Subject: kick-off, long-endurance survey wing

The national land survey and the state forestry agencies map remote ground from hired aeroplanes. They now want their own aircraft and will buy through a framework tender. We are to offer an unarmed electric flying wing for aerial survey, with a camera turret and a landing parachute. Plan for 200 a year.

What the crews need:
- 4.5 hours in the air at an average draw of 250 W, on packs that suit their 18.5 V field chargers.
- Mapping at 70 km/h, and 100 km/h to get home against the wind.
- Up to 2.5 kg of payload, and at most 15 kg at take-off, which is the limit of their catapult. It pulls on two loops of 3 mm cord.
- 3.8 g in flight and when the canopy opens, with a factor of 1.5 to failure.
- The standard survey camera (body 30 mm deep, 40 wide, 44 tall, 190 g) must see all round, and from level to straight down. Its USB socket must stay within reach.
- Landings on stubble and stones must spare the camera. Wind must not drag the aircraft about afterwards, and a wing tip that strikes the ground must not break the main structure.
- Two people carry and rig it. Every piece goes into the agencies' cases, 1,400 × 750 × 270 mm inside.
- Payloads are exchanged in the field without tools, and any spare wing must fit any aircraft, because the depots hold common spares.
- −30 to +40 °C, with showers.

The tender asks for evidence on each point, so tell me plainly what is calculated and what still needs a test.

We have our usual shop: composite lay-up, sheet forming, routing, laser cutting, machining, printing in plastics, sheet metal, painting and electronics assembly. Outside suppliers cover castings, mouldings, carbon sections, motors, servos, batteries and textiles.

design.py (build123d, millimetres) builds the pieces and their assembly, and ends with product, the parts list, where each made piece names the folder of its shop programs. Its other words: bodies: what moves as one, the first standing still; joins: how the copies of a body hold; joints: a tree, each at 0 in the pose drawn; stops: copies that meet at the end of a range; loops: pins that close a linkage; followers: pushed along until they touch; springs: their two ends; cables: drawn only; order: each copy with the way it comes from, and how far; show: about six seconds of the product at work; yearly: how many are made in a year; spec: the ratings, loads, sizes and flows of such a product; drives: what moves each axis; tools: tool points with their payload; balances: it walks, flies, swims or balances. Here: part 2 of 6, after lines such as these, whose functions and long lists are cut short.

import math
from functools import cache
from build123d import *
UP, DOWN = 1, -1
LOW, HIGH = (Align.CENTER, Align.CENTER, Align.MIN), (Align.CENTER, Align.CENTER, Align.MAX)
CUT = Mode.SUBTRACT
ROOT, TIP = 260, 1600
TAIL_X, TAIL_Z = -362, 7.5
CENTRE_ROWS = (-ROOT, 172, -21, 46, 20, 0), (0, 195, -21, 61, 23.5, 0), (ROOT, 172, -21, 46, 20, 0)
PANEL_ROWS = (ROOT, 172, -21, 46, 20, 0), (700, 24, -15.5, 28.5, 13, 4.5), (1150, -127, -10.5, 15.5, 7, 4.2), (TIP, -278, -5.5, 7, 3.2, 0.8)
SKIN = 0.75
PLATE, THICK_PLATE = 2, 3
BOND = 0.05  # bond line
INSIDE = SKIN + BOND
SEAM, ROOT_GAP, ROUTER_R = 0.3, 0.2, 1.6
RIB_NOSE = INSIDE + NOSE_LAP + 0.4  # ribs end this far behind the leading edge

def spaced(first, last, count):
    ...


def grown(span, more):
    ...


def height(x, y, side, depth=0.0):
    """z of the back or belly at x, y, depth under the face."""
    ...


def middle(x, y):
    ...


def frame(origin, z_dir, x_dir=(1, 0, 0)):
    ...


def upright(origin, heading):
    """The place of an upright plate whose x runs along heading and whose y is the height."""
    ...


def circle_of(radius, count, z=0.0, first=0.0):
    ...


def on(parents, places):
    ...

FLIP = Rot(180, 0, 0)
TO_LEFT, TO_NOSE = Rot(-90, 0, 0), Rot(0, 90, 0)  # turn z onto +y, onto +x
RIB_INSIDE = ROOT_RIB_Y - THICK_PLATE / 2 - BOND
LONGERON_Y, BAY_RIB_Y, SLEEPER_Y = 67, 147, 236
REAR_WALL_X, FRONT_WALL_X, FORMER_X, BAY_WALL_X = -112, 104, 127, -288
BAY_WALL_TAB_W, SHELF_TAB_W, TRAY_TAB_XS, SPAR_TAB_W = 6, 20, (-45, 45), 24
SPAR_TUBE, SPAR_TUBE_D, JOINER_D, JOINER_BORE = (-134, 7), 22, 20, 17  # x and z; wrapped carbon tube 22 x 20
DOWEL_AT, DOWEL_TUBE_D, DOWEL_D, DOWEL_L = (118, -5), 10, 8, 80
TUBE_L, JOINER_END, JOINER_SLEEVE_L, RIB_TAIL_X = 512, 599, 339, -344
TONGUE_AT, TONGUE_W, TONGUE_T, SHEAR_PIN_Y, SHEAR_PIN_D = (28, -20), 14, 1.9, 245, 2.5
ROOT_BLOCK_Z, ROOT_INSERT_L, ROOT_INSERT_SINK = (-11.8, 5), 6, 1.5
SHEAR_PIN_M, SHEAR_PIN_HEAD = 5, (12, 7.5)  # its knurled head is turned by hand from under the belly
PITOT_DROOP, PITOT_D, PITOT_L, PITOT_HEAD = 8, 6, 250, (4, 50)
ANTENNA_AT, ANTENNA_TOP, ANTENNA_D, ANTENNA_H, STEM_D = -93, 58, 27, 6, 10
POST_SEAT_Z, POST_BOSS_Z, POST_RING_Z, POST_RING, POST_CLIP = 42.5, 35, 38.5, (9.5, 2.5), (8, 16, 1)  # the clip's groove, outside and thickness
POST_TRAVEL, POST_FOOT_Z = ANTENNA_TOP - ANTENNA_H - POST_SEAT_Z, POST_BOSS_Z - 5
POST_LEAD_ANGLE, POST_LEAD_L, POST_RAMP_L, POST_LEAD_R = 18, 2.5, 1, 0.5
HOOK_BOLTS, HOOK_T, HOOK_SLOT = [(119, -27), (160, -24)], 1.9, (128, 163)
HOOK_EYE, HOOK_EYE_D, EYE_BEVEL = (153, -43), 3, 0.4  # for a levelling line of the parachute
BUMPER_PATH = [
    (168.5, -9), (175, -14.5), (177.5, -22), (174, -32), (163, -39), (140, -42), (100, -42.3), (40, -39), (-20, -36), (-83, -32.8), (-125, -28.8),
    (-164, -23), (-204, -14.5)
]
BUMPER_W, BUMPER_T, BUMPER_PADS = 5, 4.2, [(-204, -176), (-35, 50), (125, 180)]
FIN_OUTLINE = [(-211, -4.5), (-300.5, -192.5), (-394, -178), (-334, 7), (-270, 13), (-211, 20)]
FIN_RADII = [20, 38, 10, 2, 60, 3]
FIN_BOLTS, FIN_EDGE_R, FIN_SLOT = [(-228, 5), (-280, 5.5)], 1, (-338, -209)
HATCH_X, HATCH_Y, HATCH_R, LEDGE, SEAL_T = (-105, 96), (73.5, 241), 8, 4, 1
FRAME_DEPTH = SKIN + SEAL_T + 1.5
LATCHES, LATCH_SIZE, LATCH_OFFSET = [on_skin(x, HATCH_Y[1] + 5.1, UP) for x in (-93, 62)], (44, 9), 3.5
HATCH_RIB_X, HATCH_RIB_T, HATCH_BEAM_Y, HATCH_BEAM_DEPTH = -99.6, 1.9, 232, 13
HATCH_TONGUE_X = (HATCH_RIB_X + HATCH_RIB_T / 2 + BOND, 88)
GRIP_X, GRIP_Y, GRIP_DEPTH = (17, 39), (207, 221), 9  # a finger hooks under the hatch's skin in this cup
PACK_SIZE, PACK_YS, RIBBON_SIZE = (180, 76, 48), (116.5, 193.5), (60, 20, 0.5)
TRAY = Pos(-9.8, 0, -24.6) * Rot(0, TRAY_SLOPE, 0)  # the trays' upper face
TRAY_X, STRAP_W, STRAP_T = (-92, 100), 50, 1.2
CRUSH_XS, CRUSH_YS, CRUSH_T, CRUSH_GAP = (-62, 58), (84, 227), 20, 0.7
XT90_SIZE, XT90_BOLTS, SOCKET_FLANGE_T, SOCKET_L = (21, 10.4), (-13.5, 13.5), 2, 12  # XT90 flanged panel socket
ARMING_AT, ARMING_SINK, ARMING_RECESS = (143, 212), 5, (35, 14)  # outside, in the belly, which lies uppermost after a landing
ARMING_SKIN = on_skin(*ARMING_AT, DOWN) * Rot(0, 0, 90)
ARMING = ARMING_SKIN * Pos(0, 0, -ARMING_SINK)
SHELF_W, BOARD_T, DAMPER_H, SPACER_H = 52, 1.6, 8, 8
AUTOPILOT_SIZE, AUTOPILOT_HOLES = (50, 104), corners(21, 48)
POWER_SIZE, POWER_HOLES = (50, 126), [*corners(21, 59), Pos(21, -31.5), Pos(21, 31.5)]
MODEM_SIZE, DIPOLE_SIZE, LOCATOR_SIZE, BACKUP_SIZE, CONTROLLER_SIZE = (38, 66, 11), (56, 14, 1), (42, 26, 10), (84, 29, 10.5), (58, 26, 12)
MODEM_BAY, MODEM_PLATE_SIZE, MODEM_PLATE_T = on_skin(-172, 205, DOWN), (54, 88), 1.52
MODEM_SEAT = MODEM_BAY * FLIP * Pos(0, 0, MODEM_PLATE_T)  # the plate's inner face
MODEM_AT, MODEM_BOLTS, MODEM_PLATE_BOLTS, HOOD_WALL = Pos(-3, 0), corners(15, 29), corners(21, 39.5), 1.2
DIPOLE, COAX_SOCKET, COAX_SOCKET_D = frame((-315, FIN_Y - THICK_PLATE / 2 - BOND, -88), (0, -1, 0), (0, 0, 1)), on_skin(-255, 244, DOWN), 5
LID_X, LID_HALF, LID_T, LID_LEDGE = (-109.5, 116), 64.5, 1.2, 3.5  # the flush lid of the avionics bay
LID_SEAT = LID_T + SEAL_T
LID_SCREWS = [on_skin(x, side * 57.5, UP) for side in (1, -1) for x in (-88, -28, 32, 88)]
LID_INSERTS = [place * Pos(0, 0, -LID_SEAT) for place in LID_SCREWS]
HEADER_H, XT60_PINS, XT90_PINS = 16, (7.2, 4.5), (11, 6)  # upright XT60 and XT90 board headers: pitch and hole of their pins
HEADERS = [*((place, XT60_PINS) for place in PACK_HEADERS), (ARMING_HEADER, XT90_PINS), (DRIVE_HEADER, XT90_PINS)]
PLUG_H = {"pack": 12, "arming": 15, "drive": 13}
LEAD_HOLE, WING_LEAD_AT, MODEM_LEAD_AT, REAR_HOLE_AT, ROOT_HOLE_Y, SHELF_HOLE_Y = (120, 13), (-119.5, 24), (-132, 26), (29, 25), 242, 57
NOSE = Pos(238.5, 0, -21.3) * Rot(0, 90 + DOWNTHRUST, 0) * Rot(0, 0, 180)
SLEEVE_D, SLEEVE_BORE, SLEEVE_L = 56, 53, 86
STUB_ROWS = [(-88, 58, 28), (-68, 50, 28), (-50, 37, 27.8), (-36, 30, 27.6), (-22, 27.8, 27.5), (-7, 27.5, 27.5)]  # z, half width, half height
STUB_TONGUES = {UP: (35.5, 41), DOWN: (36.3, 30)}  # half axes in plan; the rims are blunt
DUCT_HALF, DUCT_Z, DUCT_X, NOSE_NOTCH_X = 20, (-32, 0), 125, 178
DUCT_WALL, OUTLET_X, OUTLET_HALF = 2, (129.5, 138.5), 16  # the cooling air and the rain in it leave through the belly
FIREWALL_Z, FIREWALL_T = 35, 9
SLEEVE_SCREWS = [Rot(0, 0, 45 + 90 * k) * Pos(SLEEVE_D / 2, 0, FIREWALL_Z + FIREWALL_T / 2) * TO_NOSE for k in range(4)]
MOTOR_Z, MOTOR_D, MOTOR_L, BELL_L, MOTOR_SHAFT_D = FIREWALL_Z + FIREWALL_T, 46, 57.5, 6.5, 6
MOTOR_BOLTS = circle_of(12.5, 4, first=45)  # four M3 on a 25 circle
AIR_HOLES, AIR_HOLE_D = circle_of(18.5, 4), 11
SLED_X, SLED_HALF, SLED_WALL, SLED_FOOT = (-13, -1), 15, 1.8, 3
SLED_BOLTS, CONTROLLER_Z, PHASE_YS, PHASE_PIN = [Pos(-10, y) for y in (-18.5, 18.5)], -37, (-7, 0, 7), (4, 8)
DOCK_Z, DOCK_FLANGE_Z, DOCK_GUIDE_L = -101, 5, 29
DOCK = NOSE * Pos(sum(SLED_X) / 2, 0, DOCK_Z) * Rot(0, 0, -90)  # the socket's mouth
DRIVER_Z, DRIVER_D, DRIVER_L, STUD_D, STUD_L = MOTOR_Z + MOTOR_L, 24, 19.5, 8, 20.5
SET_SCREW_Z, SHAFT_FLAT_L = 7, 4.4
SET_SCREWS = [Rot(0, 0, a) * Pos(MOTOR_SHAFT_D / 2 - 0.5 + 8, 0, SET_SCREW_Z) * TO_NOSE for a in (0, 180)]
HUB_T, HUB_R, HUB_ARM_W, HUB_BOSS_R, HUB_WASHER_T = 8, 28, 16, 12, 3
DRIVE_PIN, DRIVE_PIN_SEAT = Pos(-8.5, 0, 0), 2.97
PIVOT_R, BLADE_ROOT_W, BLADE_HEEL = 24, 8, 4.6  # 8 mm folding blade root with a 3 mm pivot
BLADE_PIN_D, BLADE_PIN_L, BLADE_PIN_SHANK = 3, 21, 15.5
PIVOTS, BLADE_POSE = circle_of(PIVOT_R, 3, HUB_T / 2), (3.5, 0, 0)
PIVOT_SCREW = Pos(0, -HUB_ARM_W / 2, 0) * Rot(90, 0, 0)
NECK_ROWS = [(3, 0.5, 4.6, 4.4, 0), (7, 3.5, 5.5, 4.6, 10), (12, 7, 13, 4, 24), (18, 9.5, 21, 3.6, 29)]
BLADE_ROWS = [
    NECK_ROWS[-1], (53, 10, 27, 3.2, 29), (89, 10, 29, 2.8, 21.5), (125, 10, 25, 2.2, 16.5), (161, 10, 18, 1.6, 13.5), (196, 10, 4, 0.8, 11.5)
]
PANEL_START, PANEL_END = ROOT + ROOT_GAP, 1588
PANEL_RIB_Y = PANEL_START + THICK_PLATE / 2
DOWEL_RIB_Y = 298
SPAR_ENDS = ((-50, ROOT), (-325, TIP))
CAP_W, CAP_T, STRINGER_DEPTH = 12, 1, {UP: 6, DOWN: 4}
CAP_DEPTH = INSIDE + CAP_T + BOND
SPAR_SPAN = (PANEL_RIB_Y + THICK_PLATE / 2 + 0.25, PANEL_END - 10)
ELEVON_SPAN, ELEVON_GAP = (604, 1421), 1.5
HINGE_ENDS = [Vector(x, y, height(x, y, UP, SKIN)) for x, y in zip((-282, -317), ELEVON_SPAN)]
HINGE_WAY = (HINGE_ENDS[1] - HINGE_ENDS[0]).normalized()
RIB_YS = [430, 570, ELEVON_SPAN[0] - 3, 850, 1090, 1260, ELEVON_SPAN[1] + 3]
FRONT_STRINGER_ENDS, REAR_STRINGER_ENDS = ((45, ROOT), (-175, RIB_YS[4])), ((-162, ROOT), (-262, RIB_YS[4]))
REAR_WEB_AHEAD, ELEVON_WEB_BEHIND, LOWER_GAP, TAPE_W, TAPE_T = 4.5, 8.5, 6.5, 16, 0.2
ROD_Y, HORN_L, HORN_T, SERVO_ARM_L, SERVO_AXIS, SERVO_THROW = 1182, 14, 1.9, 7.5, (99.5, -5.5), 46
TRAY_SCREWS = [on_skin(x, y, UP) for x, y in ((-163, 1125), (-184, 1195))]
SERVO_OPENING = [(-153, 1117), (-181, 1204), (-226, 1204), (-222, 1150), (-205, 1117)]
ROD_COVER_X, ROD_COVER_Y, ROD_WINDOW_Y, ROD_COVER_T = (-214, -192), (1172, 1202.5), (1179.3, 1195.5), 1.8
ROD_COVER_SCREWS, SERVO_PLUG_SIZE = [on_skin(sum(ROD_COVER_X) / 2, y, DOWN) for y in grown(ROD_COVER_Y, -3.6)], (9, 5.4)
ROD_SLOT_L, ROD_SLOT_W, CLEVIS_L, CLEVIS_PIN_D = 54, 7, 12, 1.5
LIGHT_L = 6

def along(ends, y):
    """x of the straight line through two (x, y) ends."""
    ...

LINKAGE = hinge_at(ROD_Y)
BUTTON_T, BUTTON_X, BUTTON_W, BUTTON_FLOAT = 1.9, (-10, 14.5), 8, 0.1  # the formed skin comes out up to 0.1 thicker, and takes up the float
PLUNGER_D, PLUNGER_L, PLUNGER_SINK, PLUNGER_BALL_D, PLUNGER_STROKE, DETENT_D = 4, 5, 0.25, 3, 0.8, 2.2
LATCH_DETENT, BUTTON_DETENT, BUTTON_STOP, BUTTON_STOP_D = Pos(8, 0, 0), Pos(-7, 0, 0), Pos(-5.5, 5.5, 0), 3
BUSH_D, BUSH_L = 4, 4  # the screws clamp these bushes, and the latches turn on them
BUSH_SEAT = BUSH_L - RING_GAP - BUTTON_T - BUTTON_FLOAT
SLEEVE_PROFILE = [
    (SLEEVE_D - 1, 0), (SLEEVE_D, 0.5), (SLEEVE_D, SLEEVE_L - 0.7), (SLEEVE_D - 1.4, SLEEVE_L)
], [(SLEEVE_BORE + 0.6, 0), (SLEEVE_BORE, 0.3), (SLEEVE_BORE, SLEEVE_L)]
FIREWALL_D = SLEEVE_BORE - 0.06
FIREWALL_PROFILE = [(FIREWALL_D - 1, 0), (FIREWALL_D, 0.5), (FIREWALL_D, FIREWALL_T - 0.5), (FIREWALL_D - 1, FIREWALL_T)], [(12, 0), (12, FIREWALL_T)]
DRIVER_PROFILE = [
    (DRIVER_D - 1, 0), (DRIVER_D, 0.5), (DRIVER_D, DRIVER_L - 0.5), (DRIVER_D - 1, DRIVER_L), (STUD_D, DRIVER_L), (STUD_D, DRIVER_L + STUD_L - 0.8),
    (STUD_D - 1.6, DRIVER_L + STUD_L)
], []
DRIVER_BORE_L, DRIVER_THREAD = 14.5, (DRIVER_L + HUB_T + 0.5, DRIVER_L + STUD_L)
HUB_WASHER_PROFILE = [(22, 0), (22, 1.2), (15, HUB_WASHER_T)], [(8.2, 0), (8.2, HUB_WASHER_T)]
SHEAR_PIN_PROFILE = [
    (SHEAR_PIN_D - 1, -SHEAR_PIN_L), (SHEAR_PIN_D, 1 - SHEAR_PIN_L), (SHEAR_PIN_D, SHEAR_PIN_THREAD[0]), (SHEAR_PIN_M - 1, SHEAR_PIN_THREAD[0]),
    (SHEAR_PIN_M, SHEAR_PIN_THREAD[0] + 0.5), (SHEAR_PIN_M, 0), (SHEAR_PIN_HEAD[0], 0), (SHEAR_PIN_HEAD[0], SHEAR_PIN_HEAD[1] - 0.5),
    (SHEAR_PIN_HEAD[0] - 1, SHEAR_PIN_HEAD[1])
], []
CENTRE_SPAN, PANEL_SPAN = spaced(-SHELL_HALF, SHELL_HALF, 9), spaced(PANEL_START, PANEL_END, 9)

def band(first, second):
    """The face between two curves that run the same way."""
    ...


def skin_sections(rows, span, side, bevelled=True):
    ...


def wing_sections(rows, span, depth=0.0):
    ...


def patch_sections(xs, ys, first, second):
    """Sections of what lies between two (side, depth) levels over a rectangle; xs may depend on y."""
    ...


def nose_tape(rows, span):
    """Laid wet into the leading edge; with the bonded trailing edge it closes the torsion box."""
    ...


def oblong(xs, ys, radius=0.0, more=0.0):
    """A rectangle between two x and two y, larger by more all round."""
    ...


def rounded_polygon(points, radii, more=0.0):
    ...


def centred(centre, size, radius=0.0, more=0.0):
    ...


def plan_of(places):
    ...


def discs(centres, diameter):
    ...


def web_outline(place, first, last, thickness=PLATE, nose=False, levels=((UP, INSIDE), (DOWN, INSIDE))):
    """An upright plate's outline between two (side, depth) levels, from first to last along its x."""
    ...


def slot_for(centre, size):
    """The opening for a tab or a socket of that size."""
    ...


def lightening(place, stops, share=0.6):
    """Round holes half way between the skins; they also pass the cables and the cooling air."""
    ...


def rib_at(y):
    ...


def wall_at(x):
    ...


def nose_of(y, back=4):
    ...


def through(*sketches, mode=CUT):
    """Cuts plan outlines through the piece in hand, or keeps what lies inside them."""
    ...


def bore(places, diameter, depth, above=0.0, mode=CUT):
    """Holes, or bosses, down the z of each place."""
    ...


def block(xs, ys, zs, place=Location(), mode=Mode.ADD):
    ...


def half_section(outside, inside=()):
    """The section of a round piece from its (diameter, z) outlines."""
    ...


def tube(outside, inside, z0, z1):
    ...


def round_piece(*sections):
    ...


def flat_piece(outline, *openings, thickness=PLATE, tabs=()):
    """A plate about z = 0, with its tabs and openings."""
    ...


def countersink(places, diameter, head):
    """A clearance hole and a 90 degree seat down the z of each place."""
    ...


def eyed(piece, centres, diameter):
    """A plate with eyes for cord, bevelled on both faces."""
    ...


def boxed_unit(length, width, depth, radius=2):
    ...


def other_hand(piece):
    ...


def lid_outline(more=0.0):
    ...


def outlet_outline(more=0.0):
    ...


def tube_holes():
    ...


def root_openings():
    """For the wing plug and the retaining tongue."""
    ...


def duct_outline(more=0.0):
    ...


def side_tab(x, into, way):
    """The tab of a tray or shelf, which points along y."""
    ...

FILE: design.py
def make_battery_tray():
    outline = oblong(TRAY_X, (LONGERON_Y + PLATE / 2 + BOND, SLEEPER_Y - PLATE / 2 - BOND))
    slots = [oblong((-STRAP_W / 2 - 1, STRAP_W / 2 + 1), grown((y, y), 1.6), 1) for y in strap_edges(STRAP_T / 2)[:1]]
    notch = oblong((-STRAP_W / 2 - 1, STRAP_W / 2 + 1), (strap_edges(-0.5)[1], SLEEPER_Y + 5), 1)
    windows = [centred((x, y), (52, 50), 8) for x in (-53, 53) for y in PACK_YS]
    tabs = [side_tab(x, y, way) for x in TRAY_TAB_XS for y, way in ((LONGERON_Y, -1), (SLEEPER_Y, 1))]
    return flat_piece(outline, *slots, notch, *windows, thickness=THICK_PLATE, tabs=tabs)


def make_battery_stop():
    """Keeps the packs from sliding forward when the canopy opens."""
    return flat_piece(oblong((PACK_SIZE[0] / 2 + 0.6, TRAY_X[1]), strap_edges(0), 1), thickness=THICK_PLATE)


def strap_edges(more):
    return grown(PACK_YS, PACK_SIZE[1] / 2 + more)


def make_battery_strap():
    with BuildPart() as part:
        extrude(Plane.YZ * oblong(strap_edges(0), (-THICK_PLATE, PACK_SIZE[2]), 0.3, STRAP_T), STRAP_W / 2, both=True)
        extrude(Plane.YZ * oblong(strap_edges(0), (-THICK_PLATE, PACK_SIZE[2]), 0.3), STRAP_W, both=True, mode=CUT)
    return part.part


def make_battery_pad():
    """Takes the packs' launch load to the rear bulkhead."""
    return flat_piece(oblong((-72, 72), (-15, 15), 3), thickness=10)


def crush_place(x):
    """Square to the hatch."""
    y = sum(CRUSH_YS) / 2
    lean = math.degrees(math.atan(height(x + 0.5, y, UP) - height(x - 0.5, y, UP)))
    return Pos(x, 0, height(x, y, UP)) * Rot(0, -lean, 0) * wall_at(0)


def crush_pad(x):
    """Bonded under the hatch, just clear of the packs."""
    place = crush_place(x)
    top = Edge.make_spline([Vector(y, height(x, y, UP, SKIN) - place.position.Z) for y in spaced(*CRUSH_YS, 9)])
    packs = Plane(place.inverse() * TRAY * Pos(0, 0, PACK_SIZE[2] + CRUSH_GAP))
    floor = max(Axis((0, 0, edge), (0, 1, 0)).intersect(packs).Y for edge in (-CRUSH_T / 2, CRUSH_T / 2))
    return flat_piece(band(Edge.make_line(*((y, floor) for y in CRUSH_YS)), top), thickness=CRUSH_T)


def make_rear_crush_pad():
    return crush_pad(CRUSH_XS[0])


def make_front_crush_pad():
    return crush_pad(CRUSH_XS[1])


def make_battery():
    with BuildPart() as part:
        Box(*PACK_SIZE, align=LOW)
        fillet(part.edges().filter_by(Axis.X), 3)
    return part.part


def make_pull_ribbon():
    """Bonded to the pack's front; its loop lies on top, and lifts the pack out."""
    (length, width, thickness), front, top = RIBBON_SIZE, PACK_SIZE[0] / 2 + BOND, PACK_SIZE[2] + BOND
    with BuildPart() as part:
        block((front - length, front + thickness), grown((0, 0), width / 2), (top, top + thickness))
        block((front, front + thickness), grown((0, 0), width / 2), (top - 30, top))
    return part.part


def make_shelf():
    half = LONGERON_Y - PLATE / 2 - BOND
    holes = [place.position for place in (*AUTOPILOT_HOLES, *POWER_HOLES)]
    return flat_piece(
        centred((0, 0), (SHELF_W, 2 * half)), discs(holes, 2.7), discs([(0, -SHELF_HOLE_Y), (0, SHELF_HOLE_Y)], 11),
        tabs=[side_tab(0, side * LONGERON_Y, side) for side in (-1, 1)]
    )


def make_fin():
    with BuildPart() as part:
        extrude(rounded_polygon(FIN_OUTLINE, FIN_RADII), THICK_PLATE / 2, both=True)
        fillet(part.edges().filter_by(Axis.Z, reverse=True), FIN_EDGE_R)
        through(discs(FIN_BOLTS, 3.4))
    return part.part


def make_fin_nut_plate():
    with BuildSketch() as outline:
        with BuildLine():
            Line(*FIN_BOLTS)
            offset(amount=4.5)
        make_face()
    return flat_piece(outline.sketch, discs(FIN_BOLTS, 3), thickness=3.04)


def launch_hook_blank():
    """Open to the rear, for a 3 mm catapult cord; its bolts stand far apart to spare the longeron."""
    hook = [(130, -33), (130, -39.4), (146, -39.4), (146, -43.8), (136, -43.8), (138, -46.6), (157, -46.6), (161.5, -38)]
    outline = rounded_polygon([(113, -21), (113, -33), *hook, (166, -29), (166, -18)], [3, 3, 2, 1, 2, 2, 0.5, 1, 3, 0, 4, 3])
    return flat_piece(outline, discs(HOOK_BOLTS, 3.4), thickness=HOOK_T)


def make_launch_hook():
    return eyed(launch_hook_blank(), [HOOK_EYE], HOOK_EYE_D)


def make_bumper():
    """A rubber rail round the root's nose and along its belly, bonded at three pads."""
    y = ROOT - ROOT_GAP - BUMPER_W / 2
    edge = Edge.make_spline([Vector(*point) for point in BUMPER_PATH])
    inner = Edge.make_spline([edge @ t + (edge % t).cross(Vector(0, 0, 1)) * BUMPER_T for t in spaced(0, 1, 60)])
    with BuildPart() as part:
        extrude(band(edge, inner), BUMPER_W / 2, both=True)
        for pad in BUMPER_PADS:
            extrude(band(edge, Edge.make_line(BUMPER_PATH[0], (BUMPER_PATH[-1][0], -5))) & oblong(pad, (-60, 0)), BUMPER_W / 2, both=True)
        through(rib_at(y).inverse() * wing_sections(CENTRE_ROWS, [y])[0])
    return part.part


def grip_outline():
    return oblong(GRIP_X, GRIP_Y, 6)


def latch_seats(pivots, detent):
    """Holes for the latches' screws and bushes, and for their ball plungers."""
    bore(pivots, 2.3, 12)
    bore(pivots, BUSH_D + 0.3, BUSH_SEAT)
    bore([place * detent for place in pivots], PLUNGER_D + 0.1, PLUNGER_SINK + PLUNGER_L)


@cache
def make_left_hatch():
    with BuildPart() as part:
        loft(patch_sections(grown(HATCH_X, 3), grown(HATCH_Y, 3), (UP, 0), (UP, SKIN)))
        through(oblong(HATCH_X, HATCH_Y, HATCH_R), mode=Mode.INTERSECT)
        through(grip_outline())
    return part.part


@cache
def make_left_hatch_frame():
    xs, ys = grown(HATCH_X, 8), grown(HATCH_Y, 11)
    with BuildPart() as recess:
        loft(patch_sections(xs, ys, (UP, -2), (UP, SKIN + SEAL_T)))
        through(oblong(HATCH_X, HATCH_Y, HATCH_R, SEAM), mode=Mode.INTERSECT)
    with BuildPart() as part:
        loft(patch_sections(xs, ys, (UP, INSIDE), (UP, FRAME_DEPTH)))
        through(oblong(HATCH_X, HATCH_Y, HATCH_R, 5.3), mode=Mode.INTERSECT)
        through(oblong(HATCH_X, HATCH_Y, HATCH_R, -LEDGE))
        bore([place * Pos(0, 0, -INSIDE - 0.15) for place in LATCHES], 7.5, 10, mode=Mode.ADD)
        bore([place * LATCH_DETENT * Pos(0, 0, -INSIDE - 0.35) for place in LATCHES], 7, 5.5, mode=Mode.ADD)
        add(recess.part, mode=CUT)
        latch_seats(LATCHES, LATCH_DETENT)
    return part.part


@cache
def make_left_hatch_seal():
    """Foam tape at its free height; the hatch squeezes it by a third."""
    with BuildPart() as part:
        loft(patch_sections(grown(HATCH_X, 3), grown(HATCH_Y, 3), (UP, SKIN - SEAL_T / 2), (UP, SKIN + SEAL_T)))
        through(oblong(HATCH_X, HATCH_Y, HATCH_R, -0.3), mode=Mode.INTERSECT)
        through(oblong(HATCH_X, HATCH_Y, HATCH_R, 0.3 - LEDGE))
    return part.part


@cache
def make_left_hatch_tongue():
    """Bonded under the hatch: a tongue that hooks beneath the frame's inner ledge, the beams that press the seal, and the finger's cup."""
    edge, front = HATCH_Y[0] + LEDGE, HATCH_TONGUE_X[1]
    xs, ys = grown(HATCH_TONGUE_X, 2), (edge - 5, HATCH_BEAM_Y + 2)
    cup = oblong(grown(GRIP_X, 1), (GRIP_Y[0] - 1, HATCH_BEAM_Y - 2.5), 5)
    with BuildSketch() as plan:
        add(oblong(HATCH_TONGUE_X, (HATCH_BEAM_Y - 2.5, HATCH_BEAM_Y)))
        for beam in ((-31, -29), (front - 3, front)):
            add(oblong(beam, (edge + 2, HATCH_BEAM_Y)))
    with BuildPart() as beams:
        loft(patch_sections(xs, ys, (UP, INSIDE), (UP, HATCH_BEAM_DEPTH)))
        through(plan.sketch, mode=Mode.INTERSECT)
        block((-120, 120), (0, ROOT), (0, PACK_SIZE[2] + 2.2), TRAY, CUT)
    with BuildPart() as bowl:
        loft(patch_sections(xs, ys, (UP, INSIDE), (UP, GRIP_DEPTH + 1)))
        through(oblong(grown(GRIP_X, 2.2), (GRIP_Y[0] - 2.2, HATCH_BEAM_Y - 1), 6), mode=Mode.INTERSECT)
    with BuildPart() as hollow:
        loft(patch_sections(xs, ys, (UP, -1), (UP, GRIP_DEPTH)))
        through(cup, mode=Mode.INTERSECT)
    with BuildPart() as part:
        loft(patch_sections(xs, ys, (UP, INSIDE), (UP, FRAME_DEPTH + 1.9)))
        through(oblong(HATCH_TONGUE_X, (edge - 3, edge + 4.5)), mode=Mode.INTERSECT)
        loft(patch_sections(grown(xs, 2), (edge - 5, edge + 1.5), (UP, -1), (UP, FRAME_DEPTH + 0.4)), mode=CUT)
        add([beams.part, bowl.part])
        add(hollow.part, mode=CUT)
    return part.part


def make_hatch_rib():
    """Stiffens the hatch's rear edge, behind the packs, where they cannot strike it."""
    place = wall_at(HATCH_RIB_X)
    outline = web_outline(place, HATCH_Y[0] + LEDGE + 3, HATCH_BEAM_Y, HATCH_RIB_T)
    floor = (TRAY * Pos(-PACK_SIZE[0] / 2, 0, PACK_SIZE[2] + 1.2)).position.Z
    return flat_piece(outline, oblong((0, ROOT), (-60, floor)), thickness=HATCH_RIB_T)


def make_right_hatch():
    return other_hand(make_left_hatch())


def make_right_hatch_frame():
    return other_hand(make_left_hatch_frame())


def make_right_hatch_seal():
    return other_hand(make_left_hatch_seal())


def make_right_hatch_tongue():
    return other_hand(make_left_hatch_tongue())


def make_hatch_latch():
    """A bar with ramped ends on an eccentric pivot: half a turn takes it off the hatch, from one detent to the other."""
    reach = LATCH_DETENT.position.X
    with BuildPart() as part:
        with BuildSketch():
            with Locations((0, -LATCH_OFFSET)):
                SlotOverall(*LATCH_SIZE)
            Circle(4.5)
            SlotCenterToCenter(2 * reach, 6)
            Circle(BUSH_D / 2 + 0.15, mode=CUT)
            add(discs([(-reach, 0), (reach, 0)], DETENT_D), mode=CUT)
        extrude(amount=BUTTON_T)
        for side in (-1, 1):
            block((0, 15 * side), (-10, 10), (-2, 0), Pos(12 * side, 0, 0) * Rot(0, -4 * side, 0), CUT)
    return part.part


def make_root_block():
    """Holds the panel's tongue by the shear pin, whose hole goes right through."""
    with BuildPart() as part:
        block((-11, 11), (-6, RIB_INSIDE - SHEAR_PIN_Y), ROOT_BLOCK_Z)
        block(grown((0, 0), TONGUE_W / 2 + 0.3), (-7, 20), grown((0, 0), TONGUE_T / 2 + 0.3), mode=CUT)
        through(discs([(0, 0)], SHEAR_PIN_D + 0.2))
        bore([Pos(0, 0, ROOT_BLOCK_Z[0]) * FLIP], SHEAR_PIN_M + 1, ROOT_INSERT_SINK + ROOT_INSERT_L)
        floor = ROOT_BLOCK_Z[0] + ROOT_INSERT_SINK + ROOT_INSERT_L
        revolve(half_section([(SHEAR_PIN_D + 1.6, floor), (SHEAR_PIN_D - 0.2, floor + 0.9)]), Axis.Z, mode=CUT)
    return part.part


def make_shear_pin():
    return round_piece(half_section(*SHEAR_PIN_PROFILE))


def make_antenna_post():
    floor, (groove, _, clip) = ANTENNA_TOP - ANTENNA_H, POST_CLIP
    taper, groove_z = 2 * math.tan(math.radians(POST_LEAD_ANGLE)), POST_BOSS_Z - clip - 0.2
    lead_in = [(STEM_D - taper * POST_LEAD_L, POST_FOOT_Z), (STEM_D, POST_FOOT_Z + POST_LEAD_L)]
    ramp = [(STEM_D - taper * POST_RAMP_L, POST_BOSS_Z), (STEM_D, POST_BOSS_Z + POST_RAMP_L)]
    stem = [*lead_in, (STEM_D, groove_z), (groove, groove_z), (groove, POST_BOSS_Z), *ramp, (STEM_D, floor)]
    head = [
        (ANTENNA_D - 2, floor), (ANTENNA_D, floor + 1), (ANTENNA_D, floor + 2.6), (ANTENNA_D - 2.6, floor + 2.6), (ANTENNA_D - 2.6, floor + 4)
    ]
    section = half_section([*stem, *head])
    rims = [section.vertices().sort_by_distance((d / 2, 0, z))[0] for d, z in (*lead_in, ramp[1])]
    with BuildPart() as part:
        revolve(section.fillet_2d(POST_LEAD_R, rims), Axis.Z)
        extrude(Pos(0, 0, floor + 1) * oblong((-7.7, 7.7), (-7.7, 7.7)), 5, mode=CUT)
        through(discs([(0, 0)], 4))
    return part.part


def make_antenna_cap():
    seam = ANTENNA_TOP - ANTENNA_H + 2.7
    with BuildPart() as part:
        revolve(half_section([(ANTENNA_D, seam), (ANTENNA_D, ANTENNA_TOP - 0.6), (ANTENNA_D - 1.2, ANTENNA_TOP)]), Axis.Z)
        bore([Pos(0, 0, ANTENNA_TOP - 0.9)], ANTENNA_D - 2.4, 5)
    return part.part


def make_lid():
    """Flush in the back, with ribs, pads for its screws, and a boss and a level seat for the antenna post."""
    xs, ys, seat, cord = grown(LID_X, 2), grown((0, 0), LID_HALF + 2), Pos(ANTENNA_AT, 0, POST_SEAT_Z), POST_RING[1]
    with BuildSketch() as plan:
        for x in (LID_X[0] + 6, -48, 56, LID_X[1] - 7):
            add(centred((x, 0), (1.5, 2 * (LID_HALF - LID_LEDGE - 5))))
    with BuildPart() as ribs:
        loft(patch_sections(xs, ys, (UP, LID_T / 2), (UP, 5)))
        through(plan.sketch, mode=Mode.INTERSECT)
    with BuildPart() as dish:
        loft(patch_sections(xs, ys, (UP, LID_T / 2), (UP, 8)))
        bore([seat], ANTENNA_D + 1 + 2 * LID_T, LID_T, 8, Mode.INTERSECT)
    with BuildPart() as part:
        loft(patch_sections(xs, ys, (UP, 0), (UP, LID_T)))
        through(lid_outline(), mode=Mode.INTERSECT)
        add([ribs.part, dish.part])
        bore([place * Pos(0, 0, -LID_T / 2) for place in LID_SCREWS], 7, LID_SEAT - LID_T / 2, mode=Mode.ADD)
        bore([seat], STEM_D + 7.5, POST_SEAT_Z - POST_BOSS_Z, mode=Mode.ADD)
        bore([seat], ANTENNA_D + 1, 0, 8)
        through(discs([(ANTENNA_AT, 0)], STEM_D + 0.5))
        bore([Pos(ANTENNA_AT, 0, POST_RING_Z)], STEM_D + 1.6 * cord, 0.64 * cord, 0.64 * cord)
        countersink(LID_SCREWS, 2.8, 5.6)
    return part.part


def make_lid_frame():
    """Bonded between the longerons, under the skin's edge."""
    xs, ys = (REAR_WALL_X + PLATE / 2 + BOND, LID_X[1] + 5), grown((0, 0), LONGERON_Y - PLATE / 2 - BOND)
    seats = LID_INSERTS
    with BuildPart() as recess:
        loft(patch_sections(grown(xs, 2), grown(ys, 2), (UP, -2), (UP, LID_SEAT)))
        through(lid_outline(SEAM), mode=Mode.INTERSECT)
    with BuildPart() as part:
        loft(patch_sections(grown(xs, 3), grown(ys, 3), (UP, INSIDE), (UP, LID_SEAT + 1.5)))
        through(oblong(xs, ys, HATCH_R), mode=Mode.INTERSECT)
        through(lid_outline(-LID_LEDGE))
        add(recess.part, mode=CUT)
        bore(seats, 6.6, 5, mode=Mode.ADD)
        for seat in seats:
            block((-3, 3), (0, math.copysign(6, seat.position.Y)), (-4, -0.5), seat)
        bore(seats, 3.5, 4.5)
    return part.part


def make_lid_seal():
    """Foam tape at its free height; the lid squeezes it by a third."""
    with BuildPart() as part:
        loft(patch_sections(grown(LID_X, 2), grown((0, 0), LID_HALF + 2), (UP, LID_T - SEAL_T / 2), (UP, LID_SEAT)))
        through(lid_outline(-0.25), mode=Mode.INTERSECT)
        through(lid_outline(0.25 - LID_LEDGE))
    return part.part


def make_arming_well():
    """Bonded inside the belly; the arming socket is screwed into it from outside."""
    (x, y), (length, width) = ARMING_AT, ARMING_RECESS
    seat = -ARMING_SINK - SOCKET_FLANGE_T
    with BuildPart() as part:
        extrude(ARMING_SKIN * Pos(0, 0, 2) * centred((0, 0), ARMING_RECESS, 2, 3), seat - 7.5)
        loft(patch_sections(grown((x, x), width), grown((y, y), length), (DOWN, INSIDE), (DOWN, -6)), mode=CUT)
        extrude(ARMING_SKIN * Pos(0, 0, seat) * centred((0, 0), ARMING_RECESS, 2), 10, mode=CUT)
        extrude(ARMING_SKIN * centred((0, 0), XT90_SIZE, more=0.25), -20, mode=CUT)
        bore([ARMING * Pos(bolt, 0, 0) for bolt in XT90_BOLTS], 1.7, 9)
    return part.part


def make_modem_plate():
    bolts = discs(plan_of([*on([MODEM_AT], MODEM_BOLTS), *MODEM_PLATE_BOLTS]), 2.9)
    return flat_piece(centred((0, 0), MODEM_PLATE_SIZE, 4), bolts, thickness=MODEM_PLATE_T)


def make_modem_hood():
    """Bonded inside the belly: a seat for the plate, and a roof against the rain from the vents; it is open in front, for the plugs."""
    (x, y), (length, width, tall) = *plan_of([MODEM_BAY]), MODEM_SIZE
    rear, front, half, roof = MODEM_AT.position.X - length / 2 - 1.5, MODEM_AT.position.X + length / 2, width / 2 + 1.5, tall + 1.5
    seats = [MODEM_SEAT * bolt * FLIP for bolt in MODEM_PLATE_BOLTS]
    with BuildPart() as part:
        extrude(MODEM_SEAT * Pos(0, 0, 1.5) * centred((0, 0), MODEM_PLATE_SIZE, 4, 3), -5)
        block((rear - HOOD_WALL, front), grown((0, 0), half + HOOD_WALL), (0, roof + HOOD_WALL), MODEM_SEAT)
        bore(seats, 6.6, 5.5, mode=Mode.ADD)
        loft(patch_sections(grown((x, x), 40), grown((y, y), 52), (DOWN, INSIDE), (DOWN, -6)), mode=CUT)
        extrude(MODEM_SEAT * centred((0, 0), MODEM_PLATE_SIZE, 4, SEAM), -5, mode=CUT)
        block((rear, MODEM_PLATE_SIZE[0] / 2 - 2), (-half, half), (-1, roof), MODEM_SEAT, CUT)
        bore(seats, 3.5, 4.5)
    return part.part


def make_modem():
    with BuildPart() as part:
        add(boxed_unit(*MODEM_SIZE))
        bore(on(MODEM_BOLTS, [FLIP]), 2.5, 5)
    return part.part


def make_antenna_socket():
    """An MMCX bulkhead jack; z = 0 is the skin's outer face."""
    flange = -INSIDE - 1
    outside = [(3.5, flange - 3), (3.5, flange), (8, flange), (8, -INSIDE), (COAX_SOCKET_D, -INSIDE), (COAX_SOCKET_D, 2)]
    return round_piece(half_section(outside, [(0, flange - 3), (0, -1.2), (2.4, -1.2), (2.4, 2)]))


def make_antenna_plug():
    return round_piece(half_section([(2.1, -1), (2.42, -0.7), (2.42, 2), (3.6, 2), (3.6, 9)]))


def make_pitot():
    head, length = PITOT_HEAD
    outside = [(PITOT_D, -PITOT_L), (PITOT_D, -length - 10), (head, -length), (head, -4), (2, 0)]
    with BuildPart() as part:
        revolve(half_section(outside, [(1.2, -PITOT_L), (1.2, 0)]), Axis.Z)
        bore([place * TO_NOSE for place in circle_of(head / 2, 4, -20)], 0.6, 0.6, 0.1)
    return part.part


def make_carbon_tube(outside, inside, length):
    return round_piece(tube(outside, inside, 0, length))

def make_socket(size, depth, bolts=()):
    """A panel socket behind z = 0, open toward +z, with a flange if it has bolts."""
    with BuildPart() as part:
        extrude(centred((0, 0), size), -depth)
        if bolts:
            extrude(oblong(grown(bolts, 3), grown((0, 0), size[1] / 2 + 1), 3), -SOCKET_FLANGE_T)
            through(discs([(bolt, 0) for bolt in bolts], 2.7))
        extrude(centred((0, 0), size, more=-1), -6, mode=CUT)
    return part.part


def make_plug(size, depth, grip=0.02):
    with BuildPart() as part:
        block(grown((0, 0), size[0] / 2), grown((0, 0), size[1] / 2), (0, depth))
        block(grown((0, 0), size[0] / 2 - 1), grown((0, 0), size[1] / 2 - 1 + grip), (-5.5, 0))
    return part.part


def make_drive_plug():
    """A panel plug whose flange stands behind the socket's screws."""
    with BuildPart() as part:
        add(make_plug(XT90_SIZE, PLUG_H["drive"], -0.05))
        extrude(Pos(0, 0, DOCK_FLANGE_Z) * oblong(grown(XT90_BOLTS, 3), grown((0, 0), XT90_SIZE[1] / 2 + 0.8), 3), SOCKET_FLANGE_T)
        through(discs([(bolt, 0) for bolt in XT90_BOLTS], 2.7))
    return part.part


def header_pins(place, pins):
    """Pins 1 and 2 of a board header."""
    return plan_of([place * Pos(side * pins[0] / 2, 0) for side in (-1, 1)])


def make_header(size, pins):
    """An upright board header, from its mouth."""
    with BuildPart() as part:
        add(make_socket(size, HEADER_H))
        bore([Pos(x, y, -HEADER_H) for x, y in header_pins(Location(), pins)], pins[1] - 0.2, BOARD_T + 1.4, mode=Mode.ADD)
    return part.part


def make_board(size, holes, diameter=2.7, thickness=BOARD_T, openings=()):
    with BuildPart() as part:
        extrude(oblong(grown((0, 0), size[0] / 2), grown((0, 0), size[1] / 2), 3), thickness)
        through(discs([place.position for place in holes], diameter), *openings)
    return part.part


def make_autopilot_board():
    return make_board(AUTOPILOT_SIZE, AUTOPILOT_HOLES)


def make_power_board():
    return make_board(POWER_SIZE, POWER_HOLES, openings=[discs(header_pins(place, pins), pins[1]) for place, pins in HEADERS])


# ================================================================ nose and propeller
def stub_sections(wall=0.0):
    return [
        Face(Wire([Edge.make_ellipse(half_w - wall, half_h - wall, Plane(NOSE * Pos(0, 0, z) * Rot(0, 0, 90)))])) for z, half_w, half_h in STUB_ROWS
    ]


def make_nose_stub():
    """A fairing that saddles the leading edge, a spigot for the sleeve, and a duct that plugs into the nose former.

    The drive socket shuts the duct off from the avionics, and two funnelled rails lead the sled's plug into it.
    """
    neck = STUB_ROWS[-1][0]
    duct_end = 203
    with BuildPart() as room:
        loft(stub_sections(2.2))
        loft(wing_sections(CENTRE_ROWS, spaced(-80, 80, 5), -2), mode=CUT)
    with BuildPart() as dock:
        half, slot = DUCT_HALF - DUCT_WALL + 0.5, (2 * XT90_BOLTS[1] + 6.6, SLED_X[1] - SLED_X[0] + 1)
        block((-half, half), (-7.5, 7.5), (-SOCKET_L - 4, -SOCKET_FLANGE_T), DOCK)
        for side in (-1, 1):
            block((side * (SLED_HALF - 1), side * half), (-9.5, 9.5), (-SOCKET_FLANGE_T - 2, DOCK_GUIDE_L), DOCK)
        funnel = (-SOCKET_FLANGE_T, 0, 0), (DOCK_GUIDE_L / 2, 0, 0), (DOCK_GUIDE_L + 0.1, 2.2, 4)
        loft([DOCK * Pos(0, 0, z) * centred((0, 0), (slot[0] + wider, slot[1] + taller)) for z, wider, taller in funnel], ruled=True, mode=CUT)
        block((0, DUCT_X + 1), (-40, 40), (-40, 10), mode=CUT)
    with BuildPart() as part:
        loft(stub_sections())
        loft(wing_sections(CENTRE_ROWS, spaced(-80, 80, 5), -0.15), mode=CUT)
        for side, (reach, half) in STUB_TONGUES.items():
            with BuildSketch(Plane.XY.offset(NOSE.position.Z)):
                add(oblong((140, 200), (-40, 40)))
                with Locations((200, 0)):
                    Ellipse(reach, half, mode=CUT)
            extrude(amount=50 * side, mode=CUT)
        add(room.part.solids().sort_by(SortBy.VOLUME)[-1], mode=CUT)
        add(
            NOSE * round_piece(
                half_section(
                    [(SLEEVE_D - 2, neck - 0.5), (SLEEVE_D - 2, 0), (SLEEVE_BORE - 0.2, 0), (SLEEVE_BORE - 0.2, 24), (SLEEVE_BORE - 1.4, 25)],
                    [(48.5, neck - 0.5), (48.5, 25)]
                )
            )
        )
        extrude(Plane.YZ.offset(DUCT_X) * duct_outline(), duct_end - DUCT_X - 6)
        extrude(Plane.YZ.offset(DUCT_X + DUCT_WALL) * duct_outline(-DUCT_WALL), duct_end - DUCT_X - DUCT_WALL, mode=CUT)
        extrude(Pos(0, 0, DUCT_Z[0] - 1) * outlet_outline(), 8, mode=CUT)
        add(dock.part)
        extrude(DOCK * centred((0, 0), XT90_SIZE, more=0.25), -SOCKET_L - 4, mode=CUT)
        bore([DOCK * Pos(bolt, 0, 0) for bolt in XT90_BOLTS], 1.7, 9)
    return part.part


def make_air_outlet():
    """The collar between the duct's floor and the slot in the belly."""
    with BuildPart() as part:
        extrude(Pos(0, 0, DUCT_Z[0] - BOND) * outlet_outline(1.4), -12)
        loft(patch_sections(grown(OUTLET_X, 4), grown((0, 0), OUTLET_HALF + 4), (DOWN, INSIDE), (DOWN, -8)), mode=CUT)
        through(outlet_outline())
    return part.part


def make_nose_sleeve():
    with BuildPart() as part:
        revolve(half_section(*SLEEVE_PROFILE), Axis.Z)
        bore(SLEEVE_SCREWS, 3.4, 3, 1)
    return part.part


FIREWALL_TAPS = [Pos(0, 0, -FIREWALL_Z) * place * Pos(0, 0, (FIREWALL_D - SLEEVE_D) / 2) for place in SLEEVE_SCREWS]
FIREWALL_TAP_L = 8.5


def make_firewall():
    with BuildPart() as part:
        revolve(half_section(*FIREWALL_PROFILE), Axis.Z)
        bore(AIR_HOLES, AIR_HOLE_D, 0, FIREWALL_T)
        bore(MOTOR_BOLTS, 3.4, 0, FIREWALL_T)
        bore(SLED_BOLTS, 2.5, 0, FIREWALL_T)
        bore(FIREWALL_TAPS, 3, FIREWALL_TAP_L, 1)
    return part.part


def make_sled():
    """Two cheeks from the firewall to the drive plug, with a floor for the controller; the cooling air leaves behind the floor."""
    rear = DOCK_Z + DOCK_FLANGE_Z + SOCKET_FLANGE_T
    with BuildPart() as part:
        block((SLED_X[0], SLED_X[0] + SLED_WALL), (-SLED_HALF, SLED_HALF), grown((CONTROLLER_Z,) * 2, CONTROLLER_SIZE[0] / 2 + 1))
        for side, bolt in zip((-1, 1), SLED_BOLTS):
            block(SLED_X, (side * (SLED_HALF - SLED_WALL), side * SLED_HALF), (rear, FIREWALL_Z))
            block(SLED_X, (side * (XT90_SIZE[0] / 2 + 0.25), side * (XT90_BOLTS[1] + 3)), (rear, rear + 6))
            block((SLED_X[0], SLED_X[0] + 6.5), (side * (SLED_HALF - 1), bolt.position.Y + 3 * side), (FIREWALL_Z - SLED_FOOT, FIREWALL_Z))
        bore([Pos(0, 0, FIREWALL_Z) * bolt for bolt in SLED_BOLTS], 2.9, SLED_FOOT)
        bore([Pos(sum(SLED_X) / 2, bolt, rear) * FLIP for bolt in XT90_BOLTS], 1.7, 5.5)
    return part.part


PHASE_SOCKETS = [Pos(-CONTROLLER_SIZE[0] / 2, y, CONTROLLER_SIZE[2] / 2) * Rot(0, -90, 0) for y in PHASE_YS]


def make_motor_controller():
    with BuildPart() as part:
        add(boxed_unit(*CONTROLLER_SIZE))
        bore(PHASE_SOCKETS, *PHASE_PIN)
    return part.part


def make_phase_plug():
    """A sleeved bullet plug on a lead of the motor."""
    d, length = PHASE_PIN
    return round_piece(half_section([(d - 1, 0.5 - length), (d + 0.02, 1.2 - length), (d + 0.02, 0), (d + 0.6, 0), (d + 0.6, 9)]))


def make_cable_bush():
    return round_piece(
        half_section([(13, -1), (13, 0), (AIR_HOLE_D - 0.1, 0), (AIR_HOLE_D - 0.1, FIREWALL_T - 0.5)], [(7.6, -1), (7.6, FIREWALL_T - 0.5)])
    )


def make_motor_stator():
    with BuildPart() as part:
        revolve(
            half_section(
                [(MOTOR_D - 10, 0), (MOTOR_D - 1, 5), (MOTOR_D - 1, 7), (38, 7), (38, 46), (14, 46), (14, 50)],
                [(MOTOR_SHAFT_D + 0.1, 0), (MOTOR_SHAFT_D + 0.1, 50)]
            ),
            Axis.Z
        )
        bore(MOTOR_BOLTS, 3, 0, 6)
    return part.part


def make_motor_can():
    return round_piece(tube(MOTOR_D, 39, 7.5, MOTOR_L - BELL_L))


def make_motor_bell():
    """The rotor's front bell with its cooling holes and the shaft, whose two flats end in shoulders that take the thrust."""
    start, end = MOTOR_L - BELL_L, MOTOR_L + DRIVER_BORE_L - 2
    with BuildPart() as part:
        revolve(
            half_section([(
                MOTOR_SHAFT_D, 1), (MOTOR_SHAFT_D, 50.1), (12, 50.1), (12, start), (MOTOR_D, start), (MOTOR_D, start + 2), (28,
                MOTOR_L), (MOTOR_SHAFT_D, MOTOR_L), (MOTOR_SHAFT_D, end
            )]),
            Axis.Z
        )
        bore(circle_of(16.5, 6, MOTOR_L, 25), 6, BELL_L)
        for side in (-1, 1):
            block((side * (MOTOR_SHAFT_D / 2 - 0.5), side * 4), (-3, 3), grown((MOTOR_L + SET_SCREW_Z,) * 2, SHAFT_FLAT_L / 2), mode=CUT)
    return part.part


def make_propeller_driver():
    with BuildPart() as part:
        revolve(half_section(*DRIVER_PROFILE), Axis.Z)
        bore([FLIP], MOTOR_SHAFT_D, DRIVER_BORE_L)
        bore(SET_SCREWS, 4, 9.5, 2)
        bore([Pos(0, 0, DRIVER_L) * DRIVE_PIN], DRIVE_PIN_SEAT, 4)
    return part.part


def hub_outline():
    with BuildSketch() as sketch:
        Circle(HUB_BOSS_R)
        with PolarLocations(HUB_R / 2, 3):
            RectangleRounded(HUB_R, HUB_ARM_W, 1)
        fillet(sketch.vertices().filter_by(lambda corner: Vector(corner).length < HUB_BOSS_R + 0.1), 2)
    return sketch.sketch


def hub_slot():
    """Its corners are relieved, so that it takes the root's full width."""
    half = BLADE_ROOT_W / 2 + 0.1
    with BuildSketch() as sketch:
        add(oblong((-BLADE_HEEL, 10), (-half, half)))
        for side in (-1, 1):
            with Locations((1.6 - BLADE_HEEL, side * (half - 1.6))):
                SlotCenterToCenter(1.4, 2 * ROUTER_R + 0.1, rotation=-45 * side)
    return sketch.sketch


def make_hub():
    with BuildPart() as part:
        extrude(hub_outline(), HUB_T)
        through(*[place * hub_slot() for place in PIVOTS], discs([(0, 0)], STUD_D + 0.03), discs([DRIVE_PIN.position], 3.1))
        revolve(half_section([(STUD_D + 0.8, 0), (STUD_D, 0.4)]), Axis.Z, mode=CUT)
        bore([place * PIVOT_SCREW for place in PIVOTS], BLADE_PIN_D + 0.03, HUB_ARM_W)
    return part.part


def make_hub_washer():
    return round_piece(half_section(*HUB_WASHER_PROFILE))


def blade_sections(rows):
    return [
        Face(Wire([Edge.make_ellipse(chord / 2, thickness / 2, Plane(Pos(x, 0, z) * Rot(pitch, 0, 0) * Plane.YZ.location))]))
        for x, z, chord, thickness, pitch in rows
    ]


def make_blade():
    """The heel runs 0.3 clear of the slot's end; its corner is the open stop."""
    with BuildPart() as part:
        with BuildSketch(Plane.XZ):
            Circle(BLADE_HEEL - 0.3)
            Polygon((0.4 - BLADE_HEEL, 0), (0, 0), (0, 3.6), (-BLADE_HEEL, 3.6), align=None)
        extrude(amount=BLADE_ROOT_W / 2, both=True)
        loft(blade_sections(NECK_ROWS), ruled=True)
        loft(blade_sections(BLADE_ROWS))
        bore([PIVOT_SCREW], BLADE_PIN_D + 0.05, HUB_ARM_W)
    return part.part


# ================================================================ wing panels
def hinge_x(y, ahead=0.0):
    return along(HINGE_ENDS, y) + ahead


def behind_hinge(ys, ahead, radius=0):
    """The plan of all that lies behind a line ahead of the hinge."""
    return rounded_polygon(
        [(hinge_x(ys[0], ahead), ys[0]), (hinge_x(ys[1], ahead), ys[1]), (TAIL_X - 8, ys[1]), (TAIL_X - 8, ys[0])], [radius, radius, 0, 0]
    )


def in_linkage_plan(sketch):
    return Pos(LINKAGE.position.X, ROD_Y) * Rot(0, 0, math.degrees(math.atan2(-HINGE_WAY.X, HINGE_WAY.Y))) * sketch


def servo_opening(more=0.0):
    return rounded_polygon(SERVO_OPENING, [5] * 5, more)


def panel_openings(side):
    cut_out = behind_hinge(ELEVON_SPAN, ELEVON_GAP / 2, ROUTER_R)
    if side == UP:
        return [cut_out]
    return [servo_opening(SEAM), in_linkage_plan(oblong((-8, ROD_SLOT_L), grown((0, 0), ROD_SLOT_W / 2), 3)), cut_out]


@cache
def make_left_upper_skin():
    with BuildPart() as part:
        loft(skin_sections(PANEL_ROWS, PANEL_SPAN, UP))
        through(*panel_openings(UP))
        bore(TRAY_SCREWS, 2.5, 2, 2)
    return part.part


@cache
def make_left_lower_skin():
    with BuildPart() as part:
        loft(skin_sections(PANEL_ROWS, PANEL_SPAN, DOWN))
        through(*panel_openings(DOWN))
    return part.part


ELEVON_YS = grown(ELEVON_SPAN, -ELEVON_GAP)
ELEVON_FRONT = {UP: -ELEVON_GAP / 2, DOWN: -LOWER_GAP}


def horn_slot():
    return in_linkage_plan(oblong((-22, 0), (-1.8, 1.8), ROUTER_R))


def elevon_skin(side):
    with BuildPart() as part:
        loft(patch_sections(lambda y: (hinge_x(y, ELEVON_FRONT[side]), TAIL_X), ELEVON_YS, (side, 0), (side, SKIN)))
        if side == DOWN:
            through(horn_slot())
    return part.part


def make_left_elevon_top():
    return elevon_skin(UP)


def make_left_elevon_bottom():
    return elevon_skin(DOWN)


@cache
def make_left_hinge_tape():
    with BuildPart() as part:
        loft(patch_sections(lambda y: grown((hinge_x(y), hinge_x(y)), TAPE_W / 2), grown(ELEVON_YS, -1), (UP, -TAPE_T - BOND), (UP, -BOND)))
    return part.part


def spar_line(ends, ahead=0.0):
    """The place of a plate on a straight line whose x counts from y = 0, and its length for each mm of span."""
    heading = Vector(along(ends, 1) - along(ends, 0), 1)
    return upright((along(ends, 0) + ahead, 0), (heading.X, heading.Y)), heading.length


SPAR, SPAR_RATE = spar_line(SPAR_ENDS)
REAR_WEB, WEB_RATE = spar_line(HINGE_ENDS, REAR_WEB_AHEAD)
ELEVON_WEB = spar_line(HINGE_ENDS, -ELEVON_WEB_BEHIND)[0]
STRINGER_ENDS = FRONT_STRINGER_ENDS, REAR_STRINGER_ENDS
FRONT_STRINGER, REAR_STRINGER = (spar_line(ends)[0] for ends in STRINGER_ENDS)
HALF_LAP = 2.6


def half_lap(u, y, side):
    """The glued slot at which a rib and the spar's web cross; the caps run over it uncut."""
    level = middle(along(SPAR_ENDS, y), y) - 0.1 * side
    return oblong(grown((u, u), HALF_LAP / 2), sorted((level, level + 60 * side)))


def make_spar():
    """The shear web between the caps; its tab goes through the root rib."""
    first, last = (y * SPAR_RATE for y in SPAR_SPAN)
    laps = [half_lap(y * SPAR_RATE, y, UP) for y in RIB_YS]
    rod = (ROD_Y + 2.8) * SPAR_RATE
    holes = lightening(SPAR, [y * SPAR_RATE for y in (310, 370, 480, 525, 660, 720, 780, 910, 970, 1030)], 0.45)
    return flat_piece(
        web_outline(SPAR, first, last, levels=((UP, CAP_DEPTH), (DOWN, CAP_DEPTH))), *laps, oblong((rod - 3, rod + 3), (-20, -3), 1), holes,
        tabs=[oblong((first - THICK_PLATE, first + 1), grown((0, 0), SPAR_TAB_W / 2))]
    )


@cache
def spar_cap(side):
    """A pultruded strip, bonded between the web and the skin."""
    with BuildPart() as part:
        loft(patch_sections(lambda y: grown((along(SPAR_ENDS, y),) * 2, CAP_W / 2 * SPAR_RATE), SPAR_SPAN, (side, INSIDE), (side, INSIDE + CAP_T)))
    return part.part


def make_left_upper_cap():
    return spar_cap(UP)


def make_left_lower_cap():
    return spar_cap(DOWN)


@cache
def make_left_nose_tape():
    return nose_tape(PANEL_ROWS, SPAR_SPAN)


def stringer(ends, side=UP):
    place, rate = spar_line(ends)
    span = SPAR_SPAN[0] + 0.1, ends[1][1] - PLATE / 2 - 0.35
    return flat_piece(web_outline(place, *(y * rate for y in span), levels=((side, INSIDE), (side, INSIDE + STRINGER_DEPTH[side]))))


def make_front_stringer():
    return stringer(FRONT_STRINGER_ENDS)


def make_rear_stringer():
    return stringer(REAR_STRINGER_ENDS)


def make_lower_stringer():
    return stringer(REAR_STRINGER_ENDS, DOWN)


def notch(x, y, width, side, depth):
    """A rib's notch for a cap or stringer."""
    xs = grown((x, x), width / 2)
    return rounded_polygon([*((u, height(u, y, side, depth)) for u in xs), (xs[1], 60 * side), (xs[0], 60 * side)], [0] * 4)


def make_rear_web():
    return flat_piece(web_outline(REAR_WEB, *(y * WEB_RATE for y in grown((RIB_YS[2], RIB_YS[-1]), -PLATE / 2 - 0.1))))


def make_elevon_web():
    return flat_piece(web_outline(ELEVON_WEB, *(y * WEB_RATE for y in grown(ELEVON_YS, -0.3))))


def elevon_rib(y):
    return flat_piece(web_outline(rib_at(y), TAIL_X + 20, hinge_x(y, -ELEVON_WEB_BEHIND - PLATE / 2 - 0.1)))


ELEVON_RIB_YS = grown(ELEVON_YS, -PLATE / 2 - 0.3)


def make_inner_elevon_rib():
    return elevon_rib(ELEVON_RIB_YS[0])


def make_outer_elevon_rib():
    return elevon_rib(ELEVON_RIB_YS[1])


HORN = LINKAGE * Rot(90, 0, 0)


def make_horn():
    """A rib inside the elevon whose arm reaches forward, under the web, to the pin below the hinge."""
    def level(x, side, depth):
        spot = (LINKAGE * Pos(x, 0, 0)).position
        return x, height(spot.X, spot.Y, side, depth) - LINKAGE.position.Z

    front = -ELEVON_WEB_BEHIND - PLATE / 2 - BOND
    points = [
        level(front, UP, INSIDE), level(-21, UP, INSIDE), level(-32, UP, INSIDE), level(-32, DOWN, INSIDE), level(-20, DOWN, INSIDE),
        level(-19, DOWN, -1.5), (2.6, -HORN_L - 3.6), (2.6, -HORN_L + 1.7), level(front, DOWN, 0.3)
    ]
    return flat_piece(rounded_polygon(points, [0, 0, 0, 0, 0, 0, 2.2, 2.2, 0]), discs([(0, -HORN_L)], CLEVIS_PIN_D + 0.1), thickness=HORN_T)


def make_panel_root_rib():
    place = rib_at(PANEL_RIB_Y)
    outline = web_outline(place, RIB_TAIL_X, nose_of(PANEL_RIB_Y + 2), THICK_PLATE, nose=True)
    holes = discs([SPAR_TUBE], SPAR_TUBE_D + 0.1), discs([DOWEL_AT], DOWEL_D + 0.05), discs(FIN_BOLTS, 7)
    spar = slot_for((along(SPAR_ENDS, PANEL_RIB_Y), 0), (HALF_LAP + 0.1, SPAR_TAB_W))
    return flat_piece(outline, *holes, *root_openings(), spar, lightening(place, (-185, -88, 75)), thickness=THICK_PLATE)


def make_dowel_rib():
    return flat_piece(web_outline(rib_at(DOWEL_RIB_Y), 85, nose_of(DOWEL_RIB_Y + 1, RIB_NOSE), nose=True), discs([DOWEL_AT], DOWEL_D + 0.05))


def cable_x(y):
    """The leads run in the nose box, ahead of the spar."""
    return along(SPAR_ENDS, y) + 0.2 * (nose_of(y) - along(SPAR_ENDS, y))


def make_rib(number):
    y = RIB_YS[number - 1]
    place, spar = rib_at(y), along(SPAR_ENDS, y)
    tail = hinge_x(y, REAR_WEB_AHEAD + PLATE / 2 + 0.1) if ELEVON_SPAN[0] < y < ELEVON_SPAN[1] else TAIL_X + 22
    shares = (0.42, 0.62, 0.8) if y < 900 else (0.55,)
    stops = [
        cable_x(y), *(spar + share * (nose_of(y) - spar) for share in shares), *(x for x in (-175, -210, -240, -265) if tail + 12 < x < spar - 30)
    ]
    sleeve = tube_holes()[:1] if y < JOINER_END else ()
    stringers = [along(ends, y) for ends in STRINGER_ENDS if y < ends[1][1]]
    notches = [notch(spar, y, CAP_W + 1, side, CAP_DEPTH + BOND) for side in (UP, DOWN)]
    notches += [notch(x, y, HALF_LAP + 0.2, side, INSIDE + STRINGER_DEPTH[side] + 0.25) for side, xs in ((UP, stringers), (DOWN, stringers[1:])) for x in xs]
    holes = [lightening(place, [u], 0.3 if any(abs(u - x) < 16 for x in stringers) else 0.6) for u in stops]
    return flat_piece(web_outline(place, tail, nose_of(y + 1, RIB_NOSE), nose=True), half_lap(spar, y, DOWN), *notches, *holes, *sleeve)


def make_retaining_tongue():
    shoulder = PANEL_RIB_Y + THICK_PLATE / 2 + BOND - SHEAR_PIN_Y
    half = TONGUE_W / 2
    points = [
        (-half, -4.5), (half, -4.5), (half, shoulder), (half + 7, shoulder), (half + 7, shoulder + 6), (-half - 7, shoulder + 6),
        (-half - 7, shoulder), (-half, shoulder)
    ]
    return flat_piece(rounded_polygon(points, [4, 4, 0, 0, 2, 2, 0, 0]), discs([(0, 0)], SHEAR_PIN_D + 0.2), thickness=TONGUE_T)


def light_notch(more=0.0):
    return oblong((TAIL_X - 5, TAIL_X + LIGHT_L + more), (PANEL_END, TIP + 5))


@cache
def make_left_tip():
    with BuildPart() as part:
        loft(wing_sections(PANEL_ROWS, (PANEL_END + 0.15, TIP)))
        loft(patch_sections((-342, nose_of(TIP, 2)), (PANEL_END - 8, PANEL_END + 1), (UP, INSIDE + 0.1), (DOWN, INSIDE + 0.1)))
        through(light_notch(BOND))
        block((-4.5, 1.5), (PANEL_END - 9, PANEL_END + 7), (-1.5, 1.5), Pos(cable_x(TIP), 0, middle(cable_x(TIP), TIP)), CUT)
        start, end = Vector(cable_x(TIP), PANEL_END + 6, middle(cable_x(TIP), TIP)), Vector(
            TAIL_X + LIGHT_L - 1, PANEL_END + 6, middle(TAIL_X + LIGHT_L, TIP)
        )
        bore([frame(start, start - end, (0, 1, 0))], 1.1, (start - end).length)
    return part.part


@cache
def make_left_light():
    with BuildPart() as part:
        loft(patch_sections((TAIL_X, TAIL_X + LIGHT_L), (PANEL_END + 0.2, TIP), (UP, -0.3), (DOWN, -0.3)))
    return part.part


def rod_cover(more=0.0):
    """The cover's blank, or with more its seat in the tray."""
    with BuildPart() as part:
        loft(patch_sections(grown(ROD_COVER_X, 2), grown(ROD_COVER_Y, 2), (DOWN, ROD_COVER_T + BOND * bool(more)), (DOWN, -more)))
        through(oblong(ROD_COVER_X, ROD_COVER_Y, 2.5, more), mode=Mode.INTERSECT)
    return part.part


@cache
def make_left_rod_cover():
    with BuildPart() as part:
        add(rod_cover())
        countersink(ROD_COVER_SCREWS, 2.8, 5.6)
    return part.part
